Subject: Horse on a spring for our playgrounds

Hello,

We run playgrounds for holiday parks and small towns. We need a spring rocker horse for one child of 3 to 8 years, up to 40 kg, who sits astride with something to hold and somewhere to put the feet. It stands outdoors all year. We expect to take 200 a year and want to pay no more than €650 each, without groundworks.

It should nod and sway in every direction, at least 15 degrees each way. Please work to EN 1176-1 and EN 1176-6. For us that means:
- 695 N on the seat or on a foot rest does no damage and doesn't bring the horse down to the ground;
- 279 N on the handhold tilts the seat by no more than 30 degrees;
- no moving gap that a finger can enter closes below 12 mm.

The seat should be no higher than 550 mm above the ground. Above ground, keep the horse within 900 mm long and 300 mm wide, so that it fits our existing safety surfaces. Small hands must close round the handhold, so it should be no thicker than 35 mm where they hold it. Two people unload it by hand, so the whole delivery, without concrete, should stay under 30 kg.

Our crew casts a concrete footing of 800 x 400 mm and drills it for M12 anchors. Concrete and anchors must lie at least 400 mm under the play surface.

Heads and tails get broken. A caretaker must be able to replace either one with hand tools, without digging.

Please tell us openly where the design falls short of any of this.

Regards,
Playground purchasing

## Design

**What pushes on the horse**

Three cases govern: 695 N on a foot rest or the seat's edge, 279 N on the handhold, and a 40 kg child who must not topple the horse.

**A coil that stands up but still rocks**

1. *One upright coil.* Two coils of half the stiffness, 200 mm apart, would fit the length. But they resist nodding with 2 x 52 kN/m x (0.1 m)² = 1,040 Nm per radian. One coil needs 420 and sways equally in every direction.

2. *18 mm bar on a 120 mm mean diameter.* With 5.8 free turns this gives 420 Nm per radian, or 7.4 Nm a degree. The coil bends about a point 140 mm above the base. A 40 kg child's centre of mass lies about 560 mm above that point, so the child topples with 392 N x 0.56 m = 220 Nm per radian, and the horse adds about 30. A 16 mm bar gives 420 x (16/18)⁴ = 262 and leaves almost nothing to bring the child back.

3. *No end stop.* Resistance grows with tilt. The 695 N on the foot bar tilts the horse by about 33 degrees, and the foreleg then clears the ground by about 17 mm. On the seat's rear edge the load acts higher up, and I estimate about 41 degrees (695 N x 0.41 m, plus the horse's own weight, against 7.4 Nm a degree).

**Fingers near the clamps**

4. *Bottom of the coil.* The lowest turn lies flat on the base plate and the next is closed on it. Two tall U-bolts hold both turns, and a short one holds the other side. Past the tall U-bolts the bar climbs at a pitch of 90 mm for 120 degrees, which leaves 21 mm over the short U-bolt at rest. At the normal pitch of 45 mm only 6 mm would remain.

5. *Top of the coil.* The bar runs level for 60 degrees under each of two blocks, with a 25 mm step between them. The blocks are 160 and 135 mm high to match. If the top stayed level throughout, the top of the next turn would lie 17 mm below the bar's axis at the front block, and the U-bolt's bow, which reaches 19 mm below that axis, would hit it.

**A flat figure that comes apart**

6. *One panel thickness on the centre line.* Two 21 mm side panels outside a seat front 180 mm wide would make a three-year-old straddle 222 mm. With one panel, the legs pass only the 180 mm.

7. *Plywood, not a moulded body.* At 200 a year and €650, a figure mould has few horses to pay for it. Routed plywood needs none.

8. *Separate head and tail.* A one-piece figure would run through the seat bolts, which stand on the centre line above the blocks, and a broken head would scrap all of it. Instead, each panel has a tongue glued to its own 25 mm splice board. Both boards run through both blocks, so all four cross bolts carry each panel. With the rubber caps, end caps and cross bolts off, either panel draws out with its board. Under 695 N on the foot bar, the head sees 126 Nm at its outer bolt hole. On a section 85 mm high that is about 5 MPa. A load on the bar's end also twists the head with 88 Nm, or about 7 MPa of shear where it is 100 mm high. Whether the plywood's layers bear that has still to be worked out; if not, the panel must be thicker.

9. *Blocks bent from 60 x 5 mm flat bar.* They are open at one upper corner, so the ears spring and the cross bolt draws them tight on the 71 mm of plywood. This avoids a welded bracket and serves the price.

**Bars clamped against working loose**

10. *Flange and ring.* A pipe simply fitted in the panel would press the hole's edges with 56 MPa when 695 N stands on its end (6 x 88 Nm / (21.3 mm x (21 mm)²)). That is close to what birch plywood bears, and nothing would stop the pipe turning. So a flange is welded to each pipe, and four M5 screws pull it against a ring through the panel. The worst screw carries about 1,300 N, or 92 MPa. The screws are thread-locked, but whether their squeeze outlasts the plywood's shrinking and creep is to be tested.

11. *DN15 pipe, 21.3 x 3.2 mm.* The same load bends it at the panel's face with 81 Nm / 721 mm³ = 112 MPa. With the rubber grip it is 29.8 mm thick.

**Down to the footing**

12. *Four strip legs.* A closed pedestal of the same 8 mm steel, 350 x 140 x 440 mm, would weigh 26 kg. Four legs weigh 5.2 kg. They put the concrete 448 mm under the play surface, which leaves 40 mm above each foot for the anchor. Their feet cover 612 x 132 mm of the footing.

**Making 200 a year**

- Panels, seat, rails, caps and splice boards: routed from plywood sheet and painted. Inside corners of the panels keep a 6 mm radius for the cutter. The eye is painted on both faces of the head. The seat is film-faced anti-slip sheet, painted only on its edge.
- Blocks: S355 flat bar, bent, drilled in a jig, powder coated. The far ear is bent 1 degree open.
- Spring: wound soft, quenched, tempered, shot peened and preset outside, phosphated, powder coated. Rocking by 15 degrees works the bar at about 220 MPa each way, and I estimate that an unpeened bar lasts at only about 175. What the peened bar lasts at, also under the U-bolts, must be shown by a fatigue test before release.
- Base, clamp plates, flanges and rings: laser cut. The base is hot-dip galvanised, the clamp plates powder coated, the flanges and rings zinc plated.
- Legs: cut from 8 mm steel, bent, then drilled because the holes lie close to the bends. Galvanised and powder coated.
- U-bolts: 10 mm rod, threads cut before bending. One short size serves three places.
- Bars: sawn, turned at the ends, welded to flanges that are already tapped, then zinc plated. The threads are chased after welding.
- Grips and nut caps: moulded EPDM, 800 a year of each.
- Bought: M8 carriage bolts, M10 hexagon bolts, M5 button screws, wood screws, washers and locking nuts.

**Putting it together**

1. Hang the five U-bolts on the coil, stand it on the base and fit the lower nuts from below.
2. Bolt on the legs.
3. Set the blocks and clamp plates on the coil, with the nuts slack.
4. Bolt the seat to the blocks while its nuts can be reached.
5. Glue each splice board to its panel on the bench.
6. Slide in head and tail, add the rails and cross bolts, then tighten the upper U-bolts. A ring spanner fits in the 20 mm or more between their tips and the boards.
7. Press a rubber cap over each cross bolt's nut, then screw on the end caps.
8. Fit the bars, rings, screws and grips.
9. Anchor the legs on site and fill up to the base plate.

**Check against the brief**

The model that follows still lacks the rubber wedge asked for below, and no horse may go to a playground without it.

- Rocking 15 degrees each way: there is room for it, with the foreleg then about 120 mm above the ground. Whether the lightest children reach it is to be tested; if not, the coil needs more free turns, as far as the 40 kg child allows.
- 695 N without damage or touching the ground: to be tested. I estimate up to 660 MPa in the coil, against a yield of about 1,150.
- 279 N, at most 30 degrees: to be tested. The estimate is 24 (279 N x 0.595 m / 7.4 Nm = 22, plus the horse's own weight).
- 12 mm finger gaps: missed. The wedge where the coil leaves the tall U-bolts is narrower than 12 mm for about 50 degrees, and closes by up to 2 mm. A soft rubber wedge must fill it as far as the gap can fall below 12 mm at full tilt; its shape, its length and its hold on the coil have still to be worked out and tested, and it may keep the bar there damp. A second narrow wedge, where the lowest turn lifts off the plate, is held by U-bolts at both ends. Elsewhere I estimate 13 mm over the U-bolts and 18 mm between turns at 33 degrees, to be tested. Both have still to be worked out for a load on the seat's rear edge, and the pitch opened where less than 12 mm remains.
- EN 1176 otherwise: to be certified. The eye is painted on, as a bored one of 18 mm would lie in the 8 to 25 mm finger-trap range. The grips end in knobs of the 44 mm that is wanted; 34 mm knobs would be 10 mm too thin.
- Seat height: met, 500 mm of the 550 allowed.
- Size above ground: met, 800 mm long and 261 mm wide over the grips, within 900 x 300.
- Handhold: met, 29.8 mm where the hand closes, against 35; only the end knob and the collar are thicker.
- Mass: estimated at 24 kg, to be weighed.
- Footing: met, with concrete at 448 mm where 400 is the least, provided that the anchors stand no more than 40 mm above the feet.
- Head or tail replaced without digging: met by the layout. A new head takes over the old bars, and how easily their near grips pull off is to be tested.
- Outdoors all year: to be tested. Paint closes the plywood's edges, and the open blocks drain.
- Price: not costed. Routed plywood, bent flat bar, the shared U-bolt and bought fasteners serve it.

Other weak spots: the coil is stiff for the youngest riders, the cross bolts' ends stand 7 mm out of the box, and the seat's nuts can be reached only once a panel is out. Bare bolt ends could graze a child's leg, so a rounded rubber cap grips each nut and covers its thread. It stands 13 mm out of the box, and whether children can pull it off is to be tested. No spring may leave without peening.

design.py (build123d, millimetres) builds the pieces and their assembly, and ends with product, the parts list, where each made piece names the folder of its shop programs. Its other words: bodies: what moves as one, the first standing still; joins: how the copies of a body hold; joints: a tree, each at 0 in the pose drawn; order: each copy with the way it comes from, and how far; show: about six seconds of the product at work; stands: false if it is held, hung or bolted down; mounted: what a wall, door or bench holds; flexes: a piece that bends as the hinge; carries: the load of its use; yearly: how many are made in a year; spec: the ratings, loads, sizes and flows of such a product.

FILE: design.py
"""Spring rocker horse: a plywood figure and seat on one coil spring."""
from math import cos, radians, sin, tan

from build123d import *


# Plywood
PLY = 21
EDGE_R = 3  # round-over of panels and end caps
INSIDE_R = 6  # inside corners keep the router's radius
BOX_H = 100  # rails and end caps
RAIL_L = 268
SPLICE_T, SPLICE_H = 25, 70  # a ring spanner passes under the boards to the U-bolts' nuts
TONGUE_DROP = 25  # the tongue ducks under the seat bolt's nut
SEAT_BACK, SEAT_NOSE = -228, 183
SEAT_WIDE, SEAT_NARROW = 256, 180
SEAT_EDGE_R = 6

# Bolts and screws
BOLT_X = 65  # blocks, seat bolts and inner cross bolts, either side of the spring's axis
OUTER_BOLT_X = 117
BOLT_Z = -BOX_H / 2
CROSS_BOLT_L, SEAT_BOLT_L = 120, 40
M5_HOLE, M8_HOLE, M10_HOLE = 5.5, 8.5, 11
NECK_W, NECK_R, NECK_DEPTH = 9, 1.5, 5.5  # keeps a carriage bolt's square neck from turning
SINK_D, SINK_DEPTH = 20, 7  # takes an M8 nut and its socket
NUT_CAP_H, NUT_CAP_R, NUT_CAP_SQUEEZE = 18, 6, 0.5  # as moulded: the nut stretches the cap, and presses it against the sunk hole
NUT_CAP_BORE, NUT_CAP_DEPTH = 9, 16  # room for the thread, which stands out further on thin plywood
WASHER = {8: (8.4, 16, 1.6), 10: (10.5, 20, 2)}  # ISO 7089: bore, outside, thickness
NUT = {8: (13, 6.8, 9.2), 10: (16, 8.4, 11.4)}  # ISO 7040: across flats, hexagon, height
SCREW_D, SCREW_HOLE, SCREW_PILOT = 3.5, 4, 2.5
CAP_SCREW_L, CAP_SCREW_PITCH = 45, 50

# Spring blocks, bent from 60 x 5 flat bar
BLOCK_L, REAR_BLOCK_H, FRONT_BLOCK_H = 60, 160, 135
BLOCK_WALL, BLOCK_BEND_R = 5, 8
BLOCK_LIP, EAR_DROP = 20, 15  # the top runs this far past the seat bolt, and the far ear ends this far under the seat
EAR_OPEN = 1  # degrees by which the far ear stands open until the cross bolt draws it in
BLOCK_HOLE = 13  # lets the U-bolts find a coil that is up to 3 off its diameter
HOUSING_PLAY = 0.8
CLAMP_PLATE_W = 54  # square

# Spring and its clamps; angles run round the coil from +x
WIRE = 18
COIL_R, PITCH, STEEP_PITCH, WEDGE_PITCH = 60, 45, 75, 90
COIL_START = 90
CLOSED_GAP = 0.2  # for the powder coat between the closed turns
LEVEL_ARC = 60  # the top turn runs level under each block, so that it bears across the block's width
RAMP_ARC, STEP_ARC = [360 * rise / STEEP_PITCH for rise in (WIRE + CLOSED_GAP, REAR_BLOCK_H - FRONT_BLOCK_H)]
COIL = [  # degrees, pitch
    (180, 0), (175 - RAMP_ARC, 0), (RAMP_ARC, STEEP_PITCH), (145, 0),  # flat on the base, up onto the first turn, and closed on it
    (120, WEDGE_PITCH),  # the wedge opens where it hardly moves, and the live turns keep 12 over the U-bolts at full tilt (EN 1176-6)
    (1870, PITCH), (90, STEEP_PITCH),  # free turns
    (LEVEL_ARC, 0), (STEP_ARC, STEEP_PITCH), (LEVEL_ARC, 0), (85, STEEP_PITCH)]  # under the blocks, and the end
TALL_CLAMPS, SHORT_CLAMP = (150, 220), -5
REAR_CLAMP = 7 * 360 + 180
U_ROD, U_SPAN, U_THREAD = 10, 30, 24
TALL_U_LEG, SHORT_U_LEG = 53, 39  # from the wire's axis

# Base and legs
BASE_L, BASE_W, STEEL_T, CORNER_R = 350, 140, 8, 3
BASE_BOLT_X, BASE_BOLT_Y, BASE_BOLT_L = 152, 46, 35
LEG_H, LEG_W = 440, 40  # keeps the footing and its anchors 400 under the play surface (EN 1176-1)
LEG_SPLAY, LEG_BEND_R = 10, 10
LEG_TAB, LEG_KNEE, LEG_FOOT = 18, 23, 55  # inward and outward from the base bolt; the foot's length
ANCHOR_HOLE, ANCHOR_EDGE = 13.5, 20  # for an M12 concrete anchor

# Bars and grips
BARS = [(189, 257), (298, -172)]  # hands, feet
BAR_D, BAR_WALL = 21.3, 3.2  # DN15 pipe, EN 10255 heavy series
BAR_HOLE = 22  # in head, flange and ring; passes DN15 pipe at its largest, 21.8
BAR_CHAMFER, GROOVE_FROM, GROOVE_W, GROOVE_DEPTH = 1, 4, 6, 1  # each end's lead-in, and the groove for the grip's bead
FLANGE_D, FLANGE_T, RING_T = 46, 5, 4  # under the grips' collars
FLANGE_SCREW_D, FLANGE_SCREW_R, FLANGE_SCREWS = 5, 17.5, 4
GRIP_L, GRIP_D, GRIP_BORE, GRIP_END = 120, 26, 19.5, 4  # as moulded: the bar stretches the bore by 9%, and the ribs to 29.8
COLLAR_D, COLLAR_RIM, COLLAR_L = 48, 6.5, 16
KNOB_D, KNOB_L, KNOB_TAPER, GRIP_BLEND, VENT_D = 44, 7, 6, 2.5, 3  # EN 1176 wants the ends 44 thick
RIB_D, RIB_W, RIB_R, RIB_PITCH, RIBS = 28.5, 5, 1, 9, 10
FLUTE_R, FLUTE_DEPTH, FLUTES = 3, 1, 8
BEAD_R = 2  # the bead in the bore
BELL_D, BELL_RIM, BELL_L = 45, 5.5, 14.5  # the hollow collar is stretched over the flange, and covers weld and screws

# Degrees each way. The coil has no stop; this covers the heaviest test load, 695 N on the foot bar, with the foreleg still clear of the ground.
# The 279 N at which EN 1176-6 allows the seat 30 degrees tilt it by 24 at most.
ROCK = 33


def coil_z(angle):
    """Height of the wire's centre above the base plate."""
    z, left = WIRE / 2, angle - COIL_START
    for arc, pitch in COIL:
        z += pitch * max(min(left, arc), 0) / 360
        left -= arc
    return z


RAIL_Y = PLY / 2 + SPLICE_T  # the inner faces of the rails, and of the blocks' ears
BOX_Y = RAIL_Y + PLY
CAP_W = BOX_Y - PLY / 2
SPLICE_Z = BOLT_Z - SPLICE_H / 2  # underside of boards and tongues
TONGUE_X, STEP_X = BOLT_X - BLOCK_L / 2, BOLT_X + BLOCK_L / 2 + INSIDE_R
FLANGE_SCREW_L = RING_T + PLY + FLANGE_T
BAR_L = PLY + 2 * (GRIP_L - GRIP_END)
RIBS_Z = (COLLAR_L + GRIP_L - KNOB_L - KNOB_TAPER) / 2
U_DROP = (U_SPAN - U_ROD - WIRE) / 2  # the bow bears on the wire
BASE_Z = LEG_H + STEEL_T
SEAT_Z = BASE_Z + coil_z(REAR_CLAMP) + WIRE / 2 + REAR_BLOCK_H  # its underside

# Outlines as corners (x, y, radius); x from the spring's axis, the panels' y from the seat's underside
TONGUE = [(x, y, INSIDE_R) for x, y in [
    (STEP_X, 0), (STEP_X, -TONGUE_DROP), (TONGUE_X, -TONGUE_DROP), (TONGUE_X, SPLICE_Z), (OUTER_BOLT_X, SPLICE_Z), (OUTER_BOLT_X, -BOX_H)]]
HEAD = TONGUE + [
    (165, -BOX_H, INSIDE_R), (188, -158, 600), (237, -246, 150), (318, -321, 50), (368, -133, 350),  # foreleg
    (297, 66, 20), (364, 27, 45), (404, 28, 20), (418, 76, 55), (372, 150, 600),  # throat and muzzle
    (313, 223, 60), (317, 280, 25), (264, 302, 150), (89, 315, 110), (113, 149, 200), (166, 29, 20),  # brow and neck
    (SEAT_NOSE + 3, PLY + 1, INSIDE_R), (SEAT_NOSE + 3, 0, INSIDE_R)]  # notch for the seat
TAIL = [(-x, y, r) for x, y, r in reversed(TONGUE)] + [
    (-256, 0, INSIDE_R), (-251, 95, 70), (-303, 125, 35), (-353, 116, 60), (-407, 59, 50),  # tail
    (-297, -52, 250), (-278, -117, 70), (-242, -214, 45), (-165, -BOX_H, 20)]  # hind leg
SEAT_SIDE = [(SEAT_BACK, SEAT_WIDE / 2, 30), (-50, SEAT_WIDE / 2, 40), (-20, SEAT_NARROW / 2, 40), (SEAT_NOSE, SEAT_NARROW / 2, 85)]
SEAT = [(x, -y, r) for x, y, r in SEAT_SIDE] + SEAT_SIDE[::-1]

SEAT_HOLES = [(-BOLT_X, 0), (BOLT_X, 0)]
INNER_HOLES = [(-BOLT_X, BOLT_Z), (BOLT_X, BOLT_Z)]
OUTER_HOLES = [(-OUTER_BOLT_X, BOLT_Z), (OUTER_BOLT_X, BOLT_Z)]
HEAD_HOLES, TAIL_HOLES = [INNER_HOLES[1], OUTER_HOLES[1]], [INNER_HOLES[0], OUTER_HOLES[0]]
CAP_HOLES = [((CAP_W - PLY) / 2, side * CAP_SCREW_PITCH / 2) for side in (-1, 1)]
PILOT_DEPTH = CAP_SCREW_L - PLY + 2
FLANGE_HOLES = [(p.position.X, p.position.Y) for p in PolarLocations(FLANGE_SCREW_R, FLANGE_SCREWS, 90)]
HEAD_SCREW_HOLES = [(x + dx, y + dy) for x, y in BARS for dx, dy in FLANGE_HOLES]
BASE_BOLTS = [(sx * BASE_BOLT_X, sy * BASE_BOLT_Y) for sx in (1, -1) for sy in (-1, 1)]
U_HOLES = [(side * U_SPAN / 2, 0) for side in (-1, 1)]
U_INSET = BOLT_X - COIL_R  # from a block's middle toward the spring's axis
CLAMP_HOLES = [(r * cos(radians(a)), r * sin(radians(a))) for a in (*TALL_CLAMPS, SHORT_CLAMP) for r in (COIL_R - U_SPAN / 2, COIL_R + U_SPAN / 2)]
LEG_TOE = LEG_KNEE + (LEG_H - STEEL_T) * tan(radians(LEG_SPLAY)) + LEG_FOOT

UP = (Align.CENTER, Align.CENTER, Align.MIN)
DOWN = (Align.CENTER, Align.CENTER, Align.MAX)


def rounded(corners):
    with BuildSketch(mode=Mode.PRIVATE) as outline:
        Polygon(*[(x, y) for x, y, _ in corners], align=None)
        for x, y, r in corners:
            fillet(outline.vertices().sort_by_distance((x, y, 0))[0], r)
    return outline.sketch


def face_edges(part):
    """The edges of a board's two faces."""
    levels = part.edges().group_by(Axis.Z)
    return levels[0] + levels[-1]


def neck_seats(places):
    with BuildPart(mode=Mode.PRIVATE) as seats:
        with BuildSketch(Plane.XY.offset(PLY)), Locations(*places):
            RectangleRounded(NECK_W, NECK_W, NECK_R)
        extrude(amount=-NECK_DEPTH)
    return seats.part


def make_head_panel():
    with BuildPart() as panel:
        extrude(rounded(HEAD), PLY)
        fillet(face_edges(panel), EDGE_R)
        with Locations(*HEAD_HOLES):
            Hole(M8_HOLE / 2)
        with Locations(*BARS):
            Hole(BAR_HOLE / 2)
        with Locations(*HEAD_SCREW_HOLES):
            Hole(M5_HOLE / 2)
    return panel.part


def make_tail_panel():
    with BuildPart() as panel:
        extrude(rounded(TAIL), PLY)
        fillet(face_edges(panel), EDGE_R)
        with Locations(*TAIL_HOLES):
            Hole(M8_HOLE / 2)
    return panel.part


def make_seat():
    with BuildPart() as seat:
        extrude(rounded(SEAT), PLY)
        fillet(face_edges(seat), SEAT_EDGE_R)
        with Locations(*SEAT_HOLES):
            Hole(M8_HOLE / 2)
        add(neck_seats(SEAT_HOLES), mode=Mode.SUBTRACT)
    return seat.part


def rail(heads, sunk):
    """Inner face on z = 0; the nuts are sunk in the outer face."""
    with BuildPart() as board:
        with Locations((0, BOLT_Z)):
            Box(RAIL_L, BOX_H, PLY, align=UP)
        with Locations(*INNER_HOLES):  # housings for the blocks' ears
            Box(BLOCK_L + HOUSING_PLAY, BOX_H, BLOCK_WALL, align=UP, mode=Mode.SUBTRACT)
        with Locations(*INNER_HOLES, *OUTER_HOLES):
            Hole(M8_HOLE / 2)
        with Locations(*[(x, y, PLY) for x, y in sunk]):
            Hole(SINK_D / 2, SINK_DEPTH)
        add(neck_seats(heads), mode=Mode.SUBTRACT)
        with Locations(*[Pos(end * RAIL_L / 2, BOLT_Z + y, PLY / 2) * Rot(Y=90) for end in (-1, 1) for _, y in CAP_HOLES]):
            Hole(SCREW_PILOT / 2, PILOT_DEPTH)
    return board.part


def make_near_rail():
    return rail(INNER_HOLES, OUTER_HOLES)


def make_far_rail():
    return rail(OUTER_HOLES, INNER_HOLES)


def make_end_cap():
    with BuildPart() as cap:
        Box(CAP_W, BOX_H, PLY, align=UP)
        fillet(cap.edges().group_by(Axis.Z)[-1], EDGE_R)
        with Locations(*[(x, y, PLY) for x, y in CAP_HOLES]):
            CounterSinkHole(SCREW_HOLE / 2, SCREW_D, counter_sink_angle=90)
    return cap.part


def make_splice_board():
    # The head has one glued on its near face and the tail one on its far face: all four cross bolts carry each panel, and each draws out alone
    with BuildPart() as board:
        with Locations((0, BOLT_Z)):
            Box(RAIL_L, SPLICE_H, SPLICE_T, align=UP)
        with Locations(*INNER_HOLES, *OUTER_HOLES):
            Hole(M8_HOLE / 2)
    return board.part


def block_line(height):
    """The corners (y, z) of a block's middle line: top, near ear, floor, far ear."""
    ear, top, floor = RAIL_Y + BLOCK_WALL / 2, -BLOCK_WALL / 2, BLOCK_WALL / 2 - height
    return [(BLOCK_LIP, top), (-ear, top), (-ear, floor), (ear, floor), (ear, -EAR_DROP)]


def block(height, way):
    """A stirrup, its top on z = 0; way is the side of the spring's axis on which it stands."""
    # Open at one upper corner: the ears spring to let the boards in, and the cross bolt draws them tight on plywood of any tolerance
    with BuildPart() as stirrup:
        with BuildSketch(Plane.YZ):
            with BuildLine():
                FilletPolyline(*block_line(height), radius=BLOCK_BEND_R + BLOCK_WALL / 2)
            trace(line_width=BLOCK_WALL)
        extrude(amount=BLOCK_L / 2, both=True)
        Hole(M8_HOLE / 2, 2 * BLOCK_WALL)
        with Locations(Pos(Z=BOLT_Z) * Rot(X=90)):
            Hole(M8_HOLE / 2)
        with Locations(*[(x - way * U_INSET, y, -height) for x, y in U_HOLES]):
            Hole(BLOCK_HOLE / 2, 2 * BLOCK_WALL)
    return stirrup.part


def make_rear_block():
    return block(REAR_BLOCK_H, -1)


def make_front_block():
    return block(FRONT_BLOCK_H, 1)


def make_spring():
    """Right-handed; the lowest turn lies flat on the base, and the next is closed on it under the tall U-bolts."""
    with BuildSketch(Plane.XZ) as section, Locations((COIL_R, 0)):
        Circle(WIRE / 2)
    with BuildPart() as spring:
        angle = COIL_START
        for arc, pitch in COIL:
            start = Pos(Z=coil_z(angle)) * Rot(Z=angle)
            if pitch:
                sweep(start * section.sketch, start * Edge.make_helix(pitch, pitch * arc / 360, COIL_R), is_frenet=True)
            else:
                revolve(start * section.sketch, Axis.Z, arc)
            angle += arc
    return spring.part


def u_bolt(leg):
    """Origin on the axis of the wire that it holds; M10 at both ends."""
    with BuildPart() as bolt:
        with BuildLine(Plane.XZ):
            bow = CenterArc((0, -U_DROP), U_SPAN / 2, 0, 180)
            Line((U_SPAN / 2, -leg), bow @ 0)
            Line(bow @ 1, (-U_SPAN / 2, -leg))
        with BuildSketch(Plane.XY.offset(-leg)), Locations((U_SPAN / 2, 0)):
            Circle(U_ROD / 2)
        sweep()
    return bolt.part


def make_tall_u_bolt():
    return u_bolt(TALL_U_LEG)


def make_short_u_bolt():
    return u_bolt(SHORT_U_LEG)


def make_clamp_plate():
    # Lies in a block under the nuts, and takes the U-bolt's pull out to the ears
    with BuildPart() as plate:
        with BuildSketch():
            RectangleRounded(CLAMP_PLATE_W, CLAMP_PLATE_W, CORNER_R)
            with Locations(*U_HOLES):
                Circle(M10_HOLE / 2, mode=Mode.SUBTRACT)
        extrude(amount=STEEL_T)
    return plate.part


def make_base_plate():
    with BuildPart() as plate:
        with BuildSketch():
            RectangleRounded(BASE_L, BASE_W, CORNER_R)
            with Locations(*BASE_BOLTS, *CLAMP_HOLES):
                Circle(M10_HOLE / 2, mode=Mode.SUBTRACT)
        extrude(amount=STEEL_T)
    return plate.part


def make_anchor_leg():
    """Origin on the footing, under its base bolt."""
    top, sole = LEG_H - STEEL_T / 2, STEEL_T / 2
    with BuildPart() as leg:
        with BuildSketch(Plane.XZ):
            with BuildLine():
                FilletPolyline((-LEG_TAB, top), (LEG_KNEE, top), (LEG_TOE - LEG_FOOT, sole), (LEG_TOE, sole), radius=LEG_BEND_R + STEEL_T / 2)
            trace(line_width=STEEL_T)
        extrude(amount=LEG_W / 2, both=True)
        Hole(M10_HOLE / 2)
        with Locations((LEG_TOE - ANCHOR_EDGE, 0)):
            Hole(ANCHOR_HOLE / 2)
    return leg.part


def make_bar():
    with BuildPart() as bar:
        Cylinder(BAR_D / 2, BAR_L)
        chamfer(bar.edges().filter_by(GeomType.CIRCLE), BAR_CHAMFER)
        with BuildSketch(Plane.XZ), Locations(*[(BAR_D / 2, end * (BAR_L / 2 - GROOVE_FROM - GROOVE_W / 2)) for end in (-1, 1)]):
            Rectangle(2 * GROOVE_DEPTH, GROOVE_W)
        revolve(axis=Axis.Z, mode=Mode.SUBTRACT)
        Hole(BAR_D / 2 - BAR_WALL)
    return bar.part


def bar_disc(thickness, hole):
    with BuildPart() as disc:
        Cylinder(FLANGE_D / 2, thickness, align=UP)
        Hole(BAR_HOLE / 2)
        with Locations(*FLANGE_HOLES):
            Hole(hole / 2)
    return disc.part


def make_bar_flange():
    # Tapped M5 while loose, then MIG welded on the bar and its threads chased by hand; it lies on the head's far face
    return bar_disc(FLANGE_T, FLANGE_SCREW_D)


def make_bar_ring():
    # On the near face: thread-locked screws through ring and head squeeze the head against the flange, so that the bar can't tilt, turn or slide
    return bar_disc(RING_T, M5_HOLE)


def grip_blank():
    """The grip's outside: collar, ribs cut into studs by flutes, and end knob."""
    with BuildPart() as grip:
        with BuildSketch(Plane.XZ) as half:
            Polygon((0, 0), (COLLAR_D / 2, 0), (COLLAR_D / 2, COLLAR_RIM), (GRIP_D / 2, COLLAR_L), (GRIP_D / 2, GRIP_L - KNOB_L - KNOB_TAPER),
                    (KNOB_D / 2, GRIP_L - KNOB_L), (KNOB_D / 2, GRIP_L), (0, GRIP_L), align=None)
            fillet(half.vertices().filter_by(lambda v: v.X > 0 and v.Y > 0), GRIP_BLEND)
            with Locations((GRIP_D / 2, RIBS_Z)), GridLocations(0, RIB_PITCH, 1, RIBS):
                RectangleRounded(RIB_D - GRIP_D, RIB_W, RIB_R)
        revolve(axis=Axis.Z)
        with BuildSketch(Plane.XY.offset(RIBS_Z)), PolarLocations(RIB_D / 2 + FLUTE_R - FLUTE_DEPTH, FLUTES, 180 / FLUTES):
            Circle(FLUTE_R)
        extrude(amount=RIBS * RIB_PITCH / 2, both=True, mode=Mode.SUBTRACT)
    return grip.part


def grip_hollow():
    """The grip's inside: the collar's bell, the bore with a bead that snaps into the bar's groove, and the vent."""
    with BuildPart() as hollow:
        Cylinder(BELL_D / 2, BELL_RIM, align=UP)
        with Locations((0, 0, BELL_RIM)):
            Cone(BELL_D / 2, GRIP_BORE / 2, BELL_L - BELL_RIM, align=UP)
        Cylinder(GRIP_BORE / 2, GRIP_L - GRIP_END, align=UP)
        Cylinder(VENT_D / 2, GRIP_L, align=UP)
        with Locations((0, 0, GRIP_L - GRIP_END - GROOVE_FROM - GROOVE_W / 2)):
            Torus(GRIP_BORE / 2 - GROOVE_DEPTH + BEAD_R, BEAD_R, mode=Mode.SUBTRACT)
    return hollow.part


def make_grip():
    with BuildPart() as grip:
        add(grip_blank())
        add(grip_hollow(), mode=Mode.SUBTRACT)
    return grip.part


def make_nut_cap():
    """Origin on the washer, under a cross bolt's nut."""
    flats, _, height = NUT[8]
    with BuildPart() as cap:
        Cylinder(SINK_D / 2, NUT_CAP_H, align=UP)
        fillet(cap.edges().group_by(Axis.Z)[-1], NUT_CAP_R)
        with BuildSketch():
            RegularPolygon((flats - NUT_CAP_SQUEEZE) / 2, 6, major_radius=False)
        extrude(amount=height, mode=Mode.SUBTRACT)
        Cylinder(NUT_CAP_BORE / 2, NUT_CAP_DEPTH, align=UP, mode=Mode.SUBTRACT)
    return cap.part


def make_carriage_bolt(length):
    """DIN 603 M8."""
    head, height, neck, shank, thread = 20, 4.5, 5, 7.19, 22
    dome = (head**2 / 4 + height**2) / (2 * height)
    with BuildPart() as bolt:
        with Locations((0, 0, height - dome)):
            Sphere(dome)
        split(bisect_by=Plane.XY, keep=Keep.TOP)
        Box(8, 8, neck, align=DOWN)
        Cylinder(shank / 2, length - thread, align=DOWN)
        with Locations((0, 0, thread - length)):
            Cylinder(8 / 2, thread, align=DOWN)
        chamfer(bolt.edges().sort_by(Axis.Z)[0], 0.75)
    return bolt.part


def make_hex_bolt():
    """ISO 4017 M10."""
    with BuildPart() as bolt:
        with BuildSketch():
            RegularPolygon(16 / 2, 6, major_radius=False)
        extrude(amount=6.4)
        Cylinder(10 / 2, BASE_BOLT_L, align=DOWN)
    return bolt.part


def make_button_screw():
    """ISO 7380 M5."""
    head, height, crown, socket = 9.5, 2.75, 3.8, 3
    with BuildPart() as screw:
        with BuildSketch(Plane.XZ):
            with BuildLine():
                Polyline((crown / 2, height), (0, height), (0, 0), (head / 2, 0))
                RadiusArc((crown / 2, height), (head / 2, 0), head / 2)
            make_face()
        revolve(axis=Axis.Z)
        Cylinder(FLANGE_SCREW_D / 2, FLANGE_SCREW_L, align=DOWN)
        with BuildSketch(Plane.XY.offset(height)):
            RegularPolygon(socket / 2, 6, major_radius=False)
        extrude(amount=-height / 2, mode=Mode.SUBTRACT)
    return screw.part


def make_nut(d):
    flats, hexagon, height = NUT[d]
    with BuildPart() as nut:
        with BuildSketch():
            RegularPolygon(flats / 2, 6, major_radius=False)
        extrude(amount=hexagon)
        Cylinder(flats / 2 - 0.5, height, align=UP)
        Hole(d / 2)
    return nut.part


def make_washer(d):
    bore, outside, thickness = WASHER[d]
    with BuildPart() as washer:
        Cylinder(outside / 2, thickness, align=UP)
        Hole(bore / 2)
    return washer.part

def make_wood_screw():
    with BuildPart() as screw:
        with BuildSketch(Plane.XZ):
            Polygon((0, 0), (0, -CAP_SCREW_L), (SCREW_D / 2, 1.2 * SCREW_D - CAP_SCREW_L), (SCREW_D / 2, -SCREW_D / 2), (SCREW_D, 0), align=None)
        revolve(axis=Axis.Z)
    return screw.part


def near(y, x=0, z=0):
    """A place on the horse whose z points to the near side."""
    return Pos(x, y, SEAT_Z + z) * Rot(X=90)


def far(y, x=0, z=0):
    """A place on the horse whose z points to the far side."""
    return near(y, x, z) * Rot(Y=180)


def on_coil(angle):
    return Rot(Z=angle) * Pos(COIL_R, 0, BASE_Z + coil_z(angle))


if __name__ == "__main__":
    splice, cap, leg, grip = make_splice_board(), make_end_cap(), make_anchor_leg(), make_grip()
    bar, flange, ring = make_bar(), make_bar_flange(), make_bar_ring()
    tall_u, short_u, clamp_plate, hex_bolt = make_tall_u_bolt(), make_short_u_bolt(), make_clamp_plate(), make_hex_bolt()
    cross_bolt, seat_bolt = make_carriage_bolt(CROSS_BOLT_L), make_carriage_bolt(SEAT_BOLT_L)
    cap_screw, flange_screw = make_wood_screw(), make_button_screw()

    washer8, washer10, nut8, nut10 = make_washer(8), make_washer(10), make_nut(8), make_nut(10)
    nut_cap = make_nut_cap()

    flip = Rot(X=180)
    rear, front = Pos(-BOLT_X, 0, SEAT_Z), Pos(BOLT_X, 0, SEAT_Z)
    floors = [rear * Pos(U_INSET, 0, BLOCK_WALL - REAR_BLOCK_H), front * Pos(-U_INSET, 0, BLOCK_WALL - FRONT_BLOCK_H)]
    caps = [Location(Plane((end * RAIL_L / 2, side * (BOX_Y - CAP_W / 2), SEAT_Z + BOLT_Z), (0, side, 0), (end, 0, 0))) for end in (-1, 1) for side in (-1, 1)]
    rings = [near(-PLY / 2, x, z) for x, z in BARS]
    m10_seats = [Pos(x, y, LEG_H) * flip for x, y in CLAMP_HOLES] + [Pos(x, y, LEG_H - STEEL_T) * flip for x, y in BASE_BOLTS]
    m10_seats += [floor * Pos(x, y, STEEL_T) for floor in floors for x, y in U_HOLES]
    m8_seats = [Pos(x, y, SEAT_Z - BLOCK_WALL) * flip for x, y in SEAT_HOLES]
    m8_seats += [far(BOX_Y - SINK_DEPTH, x, z) for x, z in INNER_HOLES] + [near(SINK_DEPTH - BOX_Y, x, z) for x, z in OUTER_HOLES]

    assembly = Compound(children=[
        Pos(Z=LEG_H) * make_base_plate(),  # Base plate-1
        *[Pos(x, y) * Rot(Z=180 * (x < 0)) * leg for x, y in BASE_BOLTS],  # Anchor leg
        *[Pos(x, y, BASE_Z) * hex_bolt for x, y in BASE_BOLTS],  # Base bolt
        Pos(Z=BASE_Z) * make_spring(),  # Spring-1
        *[on_coil(a + 360) * tall_u for a in TALL_CLAMPS],  # Tall U-bolt
        on_coil(SHORT_CLAMP + 360) * short_u,  # Short U-bolt-1
        *[on_coil(a) * flip * short_u for a in (REAR_CLAMP, REAR_CLAMP + 180)],  # Upper U-bolt
        rear * make_rear_block(),  # Rear block-1
        front * make_front_block(),  # Front block-1
        *[floor * clamp_plate for floor in floors],  # Clamp plate
        Pos(Z=SEAT_Z) * make_seat(),  # Seat-1
        *[Pos(x, y, SEAT_Z + PLY) * seat_bolt for x, y in SEAT_HOLES],  # Seat bolt
        near(PLY / 2) * make_head_panel(),  # Head panel-1
        near(PLY / 2) * make_tail_panel(),  # Tail panel-1
        *[place * splice for place in (near(-PLY / 2), far(PLY / 2))],  # Splice board
        near(-RAIL_Y) * make_near_rail(),  # Near rail-1
        far(RAIL_Y) * make_far_rail(),  # Far rail-1
        *[near(-BOX_Y, x, z) * cross_bolt for x, z in INNER_HOLES],  # Cross bolt
        *[far(BOX_Y, x, z) * cross_bolt for x, z in OUTER_HOLES],  # Cross bolt
        *[place * cap for place in caps],  # End cap
        *[place * Pos(x, y, PLY) * cap_screw for place in caps for x, y in CAP_HOLES],  # Cap screw
        *[near(0, x, z) * bar for x, z in BARS],  # Bar
        *[far(PLY / 2, x, z) * flange for x, z in BARS],  # Bar flange
        *[place * ring for place in rings],  # Bar ring
        *[place * Pos(x, y, RING_T) * flange_screw for place in rings for x, y in FLANGE_HOLES],  # Flange screw
        *[place * grip for x, z in BARS for place in (near(-PLY / 2, x, z), far(PLY / 2, x, z))],  # Grip
        *[place * washer10 for place in m10_seats],  # Washer M10
        *[place * Pos(Z=WASHER[10][2]) * nut10 for place in m10_seats],  # Nut M10
        *[place * washer8 for place in m8_seats],  # Washer M8
        *[place * Pos(Z=WASHER[8][2]) * nut8 for place in m8_seats],  # Nut M8
        *[place * Pos(Z=WASHER[8][2]) * nut_cap for place in m8_seats[len(SEAT_HOLES):]],  # Nut cap
    ])


def made(folder, material, finish):
    return {"folder": folder, "material": material, "finish": finish}


def u_threads(leg):
    return {"threads": [{"male": True, "d": 10, "pitch": 1.5, "from": [x, 0, -leg], "to": [x, 0, U_THREAD - leg]} for x in (-U_SPAN / 2, U_SPAN / 2)]}


def carriage(length, grams):
    return {"bought": f"carriage bolt M8 x {length}, DIN 603, class 4.6, zinc plated", "material": "zinc steel", "finish": "zinc steel", "grams": grams,
            "threads": [{"male": True, "d": 8, "pitch": 1.25, "from": [0, 0, -length], "to": [0, 0, 22 - length]}]}


def copies(name, *numbers):
    return [f"{name}-{n}" for n in numbers]


def put(names, way, travel):
    return {"put": names, "from": way, "travel": travel}


def around(angle, outward, along):
    return list(Vector(outward, along).rotate(Axis.Z, angle))


def hooked_on(name, angle, swing):
    """The U-bolt is pushed over the wire from outside, and swung upright."""
    return put([name], around(angle, 1, 0), 60) | {"turn": {"at": list(on_coil(angle).position), "axis": around(angle, 0, 1), "angle": swing}}


def slid_on(name, there, lift):
    """The U-bolt rides down the coil astride the wire, held clear of it by lift."""
    return {"put": [name], "path": [[0, 0, 400]], "lead": PITCH, "at": [0, 0, 0], "aside": {copy: [0, 0, -lift] for copy in there}}


def nuts(size, numbers, **way_in):
    return [{"put": copies(f"{kind} M{size}", *numbers), **way_in} for kind in ("Washer", "Nut")]


RED, STEEL, S355 = "#c4160c paint", "mild steel S235", "structural steel S355"
STAINLESS = {"material": "stainless steel 304", "finish": "stainless steel"}
ABOVE, BELOW, NEAR, FAR, AHEAD, BEHIND = [0, 0, 1], [0, 0, -1], [0, -1, 0], [0, 1, 0], [1, 0, 0], [-1, 0, 0]
PIVOT = [0, 0, BASE_Z + 0.6 * coil_z(TALL_CLAMPS[1] + 360) + 0.4 * coil_z(REAR_CLAMP)]  # pushed and bent, the coil turns about a point two fifths up its free turns

product = {
    "name": "Spring rocker horse",
    "yearly": 200,
    "pieces": {
        "Head panel": made("head_panel", "plywood", RED),  # the eye is painted on: a bored one could trap a finger
        "Tail panel": made("tail_panel", "plywood", RED),
        "Seat": made("seat", "plywood", "#b98672 plastic"),  # film-faced anti-slip sheet: the brown phenolic mesh stays bare, and only the cut edge is painted
        "Near rail": made("near_rail", "plywood", RED),
        "Far rail": made("far_rail", "plywood", RED),
        "End cap": made("end_cap", "plywood", RED),
        "Splice board": made("splice_board", "plywood", RED),
        "Rear block": made("rear_block", S355, RED),
        "Front block": made("front_block", S355, RED),
        "Spring": made("spring", "spring steel", "black paint"),
        "Tall U-bolt": made("tall_u_bolt", STEEL, "zinc steel") | u_threads(TALL_U_LEG),
        "Short U-bolt": made("short_u_bolt", STEEL, "zinc steel") | u_threads(SHORT_U_LEG),
        "Upper U-bolt": made("short_u_bolt", STEEL, "blackened steel") | u_threads(SHORT_U_LEG),  # black zinc flake
        "Clamp plate": made("clamp_plate", STEEL, RED),
        "Base plate": made("base_plate", STEEL, "zinc steel"),
        "Anchor leg": made("anchor_leg", STEEL, "black paint"),
        "Bar": made("bar", STEEL, "zinc steel"),
        "Bar flange": made("bar_flange", S355, "zinc steel") | {"threads": [
            {"male": False, "d": FLANGE_SCREW_D, "pitch": 0.8, "from": [x, y, 0], "to": [x, y, FLANGE_T]} for x, y in FLANGE_HOLES]},
        "Bar ring": made("bar_ring", S355, "zinc steel"),
        "Grip": made("grip", "rubber EPDM", "#cc2a3a plastic"),  # rubber that is red right through
        "Nut cap": made("nut_cap", "rubber EPDM", "#cc2a3a plastic"),
        "Cross bolt": carriage(CROSS_BOLT_L, 45),
        "Seat bolt": carriage(SEAT_BOLT_L, 19.6),
        "Base bolt": {"bought": f"ISO4017 M10x{BASE_BOLT_L}"},
        "Cap screw": {"bought": f"WOOD {SCREW_D}x{CAP_SCREW_L}"} | STAINLESS,
        "Flange screw": {"bought": f"ISO7380 M{FLANGE_SCREW_D}x{FLANGE_SCREW_L}"} | STAINLESS,
        "Washer M8": {"bought": "ISO7089 M8"},
        "Nut M8": {"bought": "ISO7040 M8"},
        "Washer M10": {"bought": "ISO7089 M10"},
        "Nut M10": {"bought": "ISO7040 M10"},
    },
    "bodies": {
        "base": ["Base plate-1", "Spring-1"],
        "horse": [
            "Rear block-1", "Front block-1", "Seat-1", "Head panel-1", "Tail panel-1", "Near rail-1", "Far rail-1",
            *copies("Upper U-bolt", 1, 2), *copies("Clamp plate", 1, 2), *copies("Washer M10", *range(11, 15)), *copies("Nut M10", *range(11, 15)),
            *[f"{name}-{n + 1}" for name, count in {"Seat bolt": 2, "Splice board": 2, "Cross bolt": 4, "End cap": 4, "Cap screw": 8, "Bar": 2, "Bar flange": 2,
                                                    "Bar ring": 2, "Flange screw": 2 * FLANGE_SCREWS, "Grip": 4, "Washer M8": 6, "Nut M8": 6, "Nut cap": 4}.items() for n in range(count)]],
    },
    "joins": [
        *[[f"Bar flange-{n}", f"Bar-{n}", "weld"] for n in (1, 2)],
        *[[f"Grip-{n}", f"Bar-{(n + 1) // 2}", "snap"] for n in (1, 2, 3, 4)],  # the bead in the groove; the stretched bore grips as well
        *[[f"Nut cap-{n}", f"Nut M8-{n + 2}", "snap"] for n in (1, 2, 3, 4)],  # stretched over the nut
        ["Splice board-1", "Head panel-1", "glue"],  # waterproof, on bare faces, pinned through the bolt holes and cramped on the bench
        ["Splice board-2", "Tail panel-1", "glue"],
    ],
    "joints": [{"name": "rock", "type": "hinge", "on": "base", "moves": "horse", "at": PIVOT, "axis": [0, 1, 0], "range": [-ROCK, ROCK], "flexes": "Spring-1"}],
    "order": [
        {"put": ["Base plate-1"]},
        {"group": "coil", "steps": [
            {"put": ["Spring-1"]},
            slid_on("Tall U-bolt-1", ["Spring-1"], 17),
            slid_on("Tall U-bolt-2", ["Spring-1", "Tall U-bolt-1"], 26),
            hooked_on("Short U-bolt-1", SHORT_CLAMP + 360, 90),
            hooked_on("Upper U-bolt-1", REAR_CLAMP, -90),
            hooked_on("Upper U-bolt-2", REAR_CLAMP + 180, -90)]},
        put(["@coil"], ABOVE, 50),
        *nuts(10, range(1, 7), **{"from": BELOW, "travel": 30}),
        put(copies("Anchor leg", 1, 2, 3, 4), BELOW, 20),
        put(copies("Base bolt", 1, 2, 3, 4), ABOVE, 40),
        *nuts(10, range(7, 11), **{"from": BELOW, "travel": 30}),
        put(["Rear block-1", "Front block-1"], ABOVE, 60),
        {"put": ["Clamp plate-1"], "path": [[0, 0, 30], [-70, 0, 0]]},
        {"put": ["Clamp plate-2"], "path": [[0, 0, 30], [70, 0, 0]]},
        *nuts(10, (11, 12), path=[[0, 0, 25], [-70, 0, 0]]),  # left slack until the cross bolts are in, so that the body sets the blocks' places
        *nuts(10, (13, 14), path=[[0, 0, 25], [70, 0, 0]]),
        put(["Seat-1"], ABOVE, 30),
        put(copies("Seat bolt", 1, 2), ABOVE, 50),
        *nuts(8, (1,), path=[[0, 0, -25], [-60, 0, 0]]),
        *nuts(8, (2,), path=[[0, 0, -25], [60, 0, 0]]),
        {"group": "hand bar", "steps": [{"put": ["Bar-1"]}, put(["Bar flange-1"], FAR, 130)]},
        {"group": "foot bar", "steps": [{"put": ["Bar-2"]}, put(["Bar flange-2"], FAR, 130)]},
        {"group": "head", "steps": [{"put": ["Head panel-1"]}, put(["Splice board-1"], NEAR, 30)]},
        {"group": "tail", "steps": [{"put": ["Tail panel-1"]}, put(["Splice board-2"], FAR, 30)]},
        put(["@head"], AHEAD, 330),
        put(["@tail"], BEHIND, 380),
        put(["Near rail-1"], NEAR, 100),
        put(["Far rail-1"], FAR, 100),
        put(copies("Cross bolt", 1, 2), NEAR, 130),
        put(copies("Cross bolt", 3, 4), FAR, 130),
        *nuts(8, (3, 4), **{"from": FAR, "travel": 30}),
        *nuts(8, (5, 6), **{"from": NEAR, "travel": 30}),
        put(copies("Nut cap", 1, 2), FAR, 30),
        put(copies("Nut cap", 3, 4), NEAR, 30),
        put(copies("End cap", 1, 2, 3, 4), BELOW, 110),
        put(copies("Cap screw", 1, 2, 3, 4), BEHIND, 50),
        put(copies("Cap screw", 5, 6, 7, 8), AHEAD, 50),
        put(["@hand bar"], FAR, 150),
        put(["@foot bar"], FAR, 150),
        put(copies("Bar ring", 1, 2), NEAR, 125),
        put(copies("Flange screw", *range(1, 2 * FLANGE_SCREWS + 1)), NEAR, 40),
        put(copies("Grip", 1, 3), NEAR, 125),
        put(copies("Grip", 2, 4), FAR, 125),
    ],
    "show": [{"move": {"rock": angle}, "seconds": seconds} for angle, seconds in [(8, 0.6), (-12, 1), (18, 1), (-16, 1), (10, 1), (-5, 0.9), (0, 0.6)]],
    "carries": [{"on": ["Seat-1"], "newtons": 695}],
    "stands": False,
    "mounted": copies("Anchor leg", 1, 2, 3, 4),  # on M12 anchors that come with the footing, and buried up to the base plate
    "spec": {
        "size": [800, None, None],
        "loads": [  # test forces of EN 1176-6: 279 N for ages up to 8, and 695 N
            *[{"on": "Bar-1", "newtons": 279, "way": way} for way in (BEHIND, AHEAD, NEAR)],
            {"on": "Bar-2", "newtons": 695, "way": BELOW, "at": [BARS[1][0], -80, SEAT_Z + BARS[1][1]]},
            {"on": "Seat-1", "newtons": 695, "way": BELOW, "at": [-100, 20 - SEAT_WIDE / 2, SEAT_Z + PLY]},
            {"on": "Tail panel-1", "newtons": 279, "way": BELOW}],
    },
}
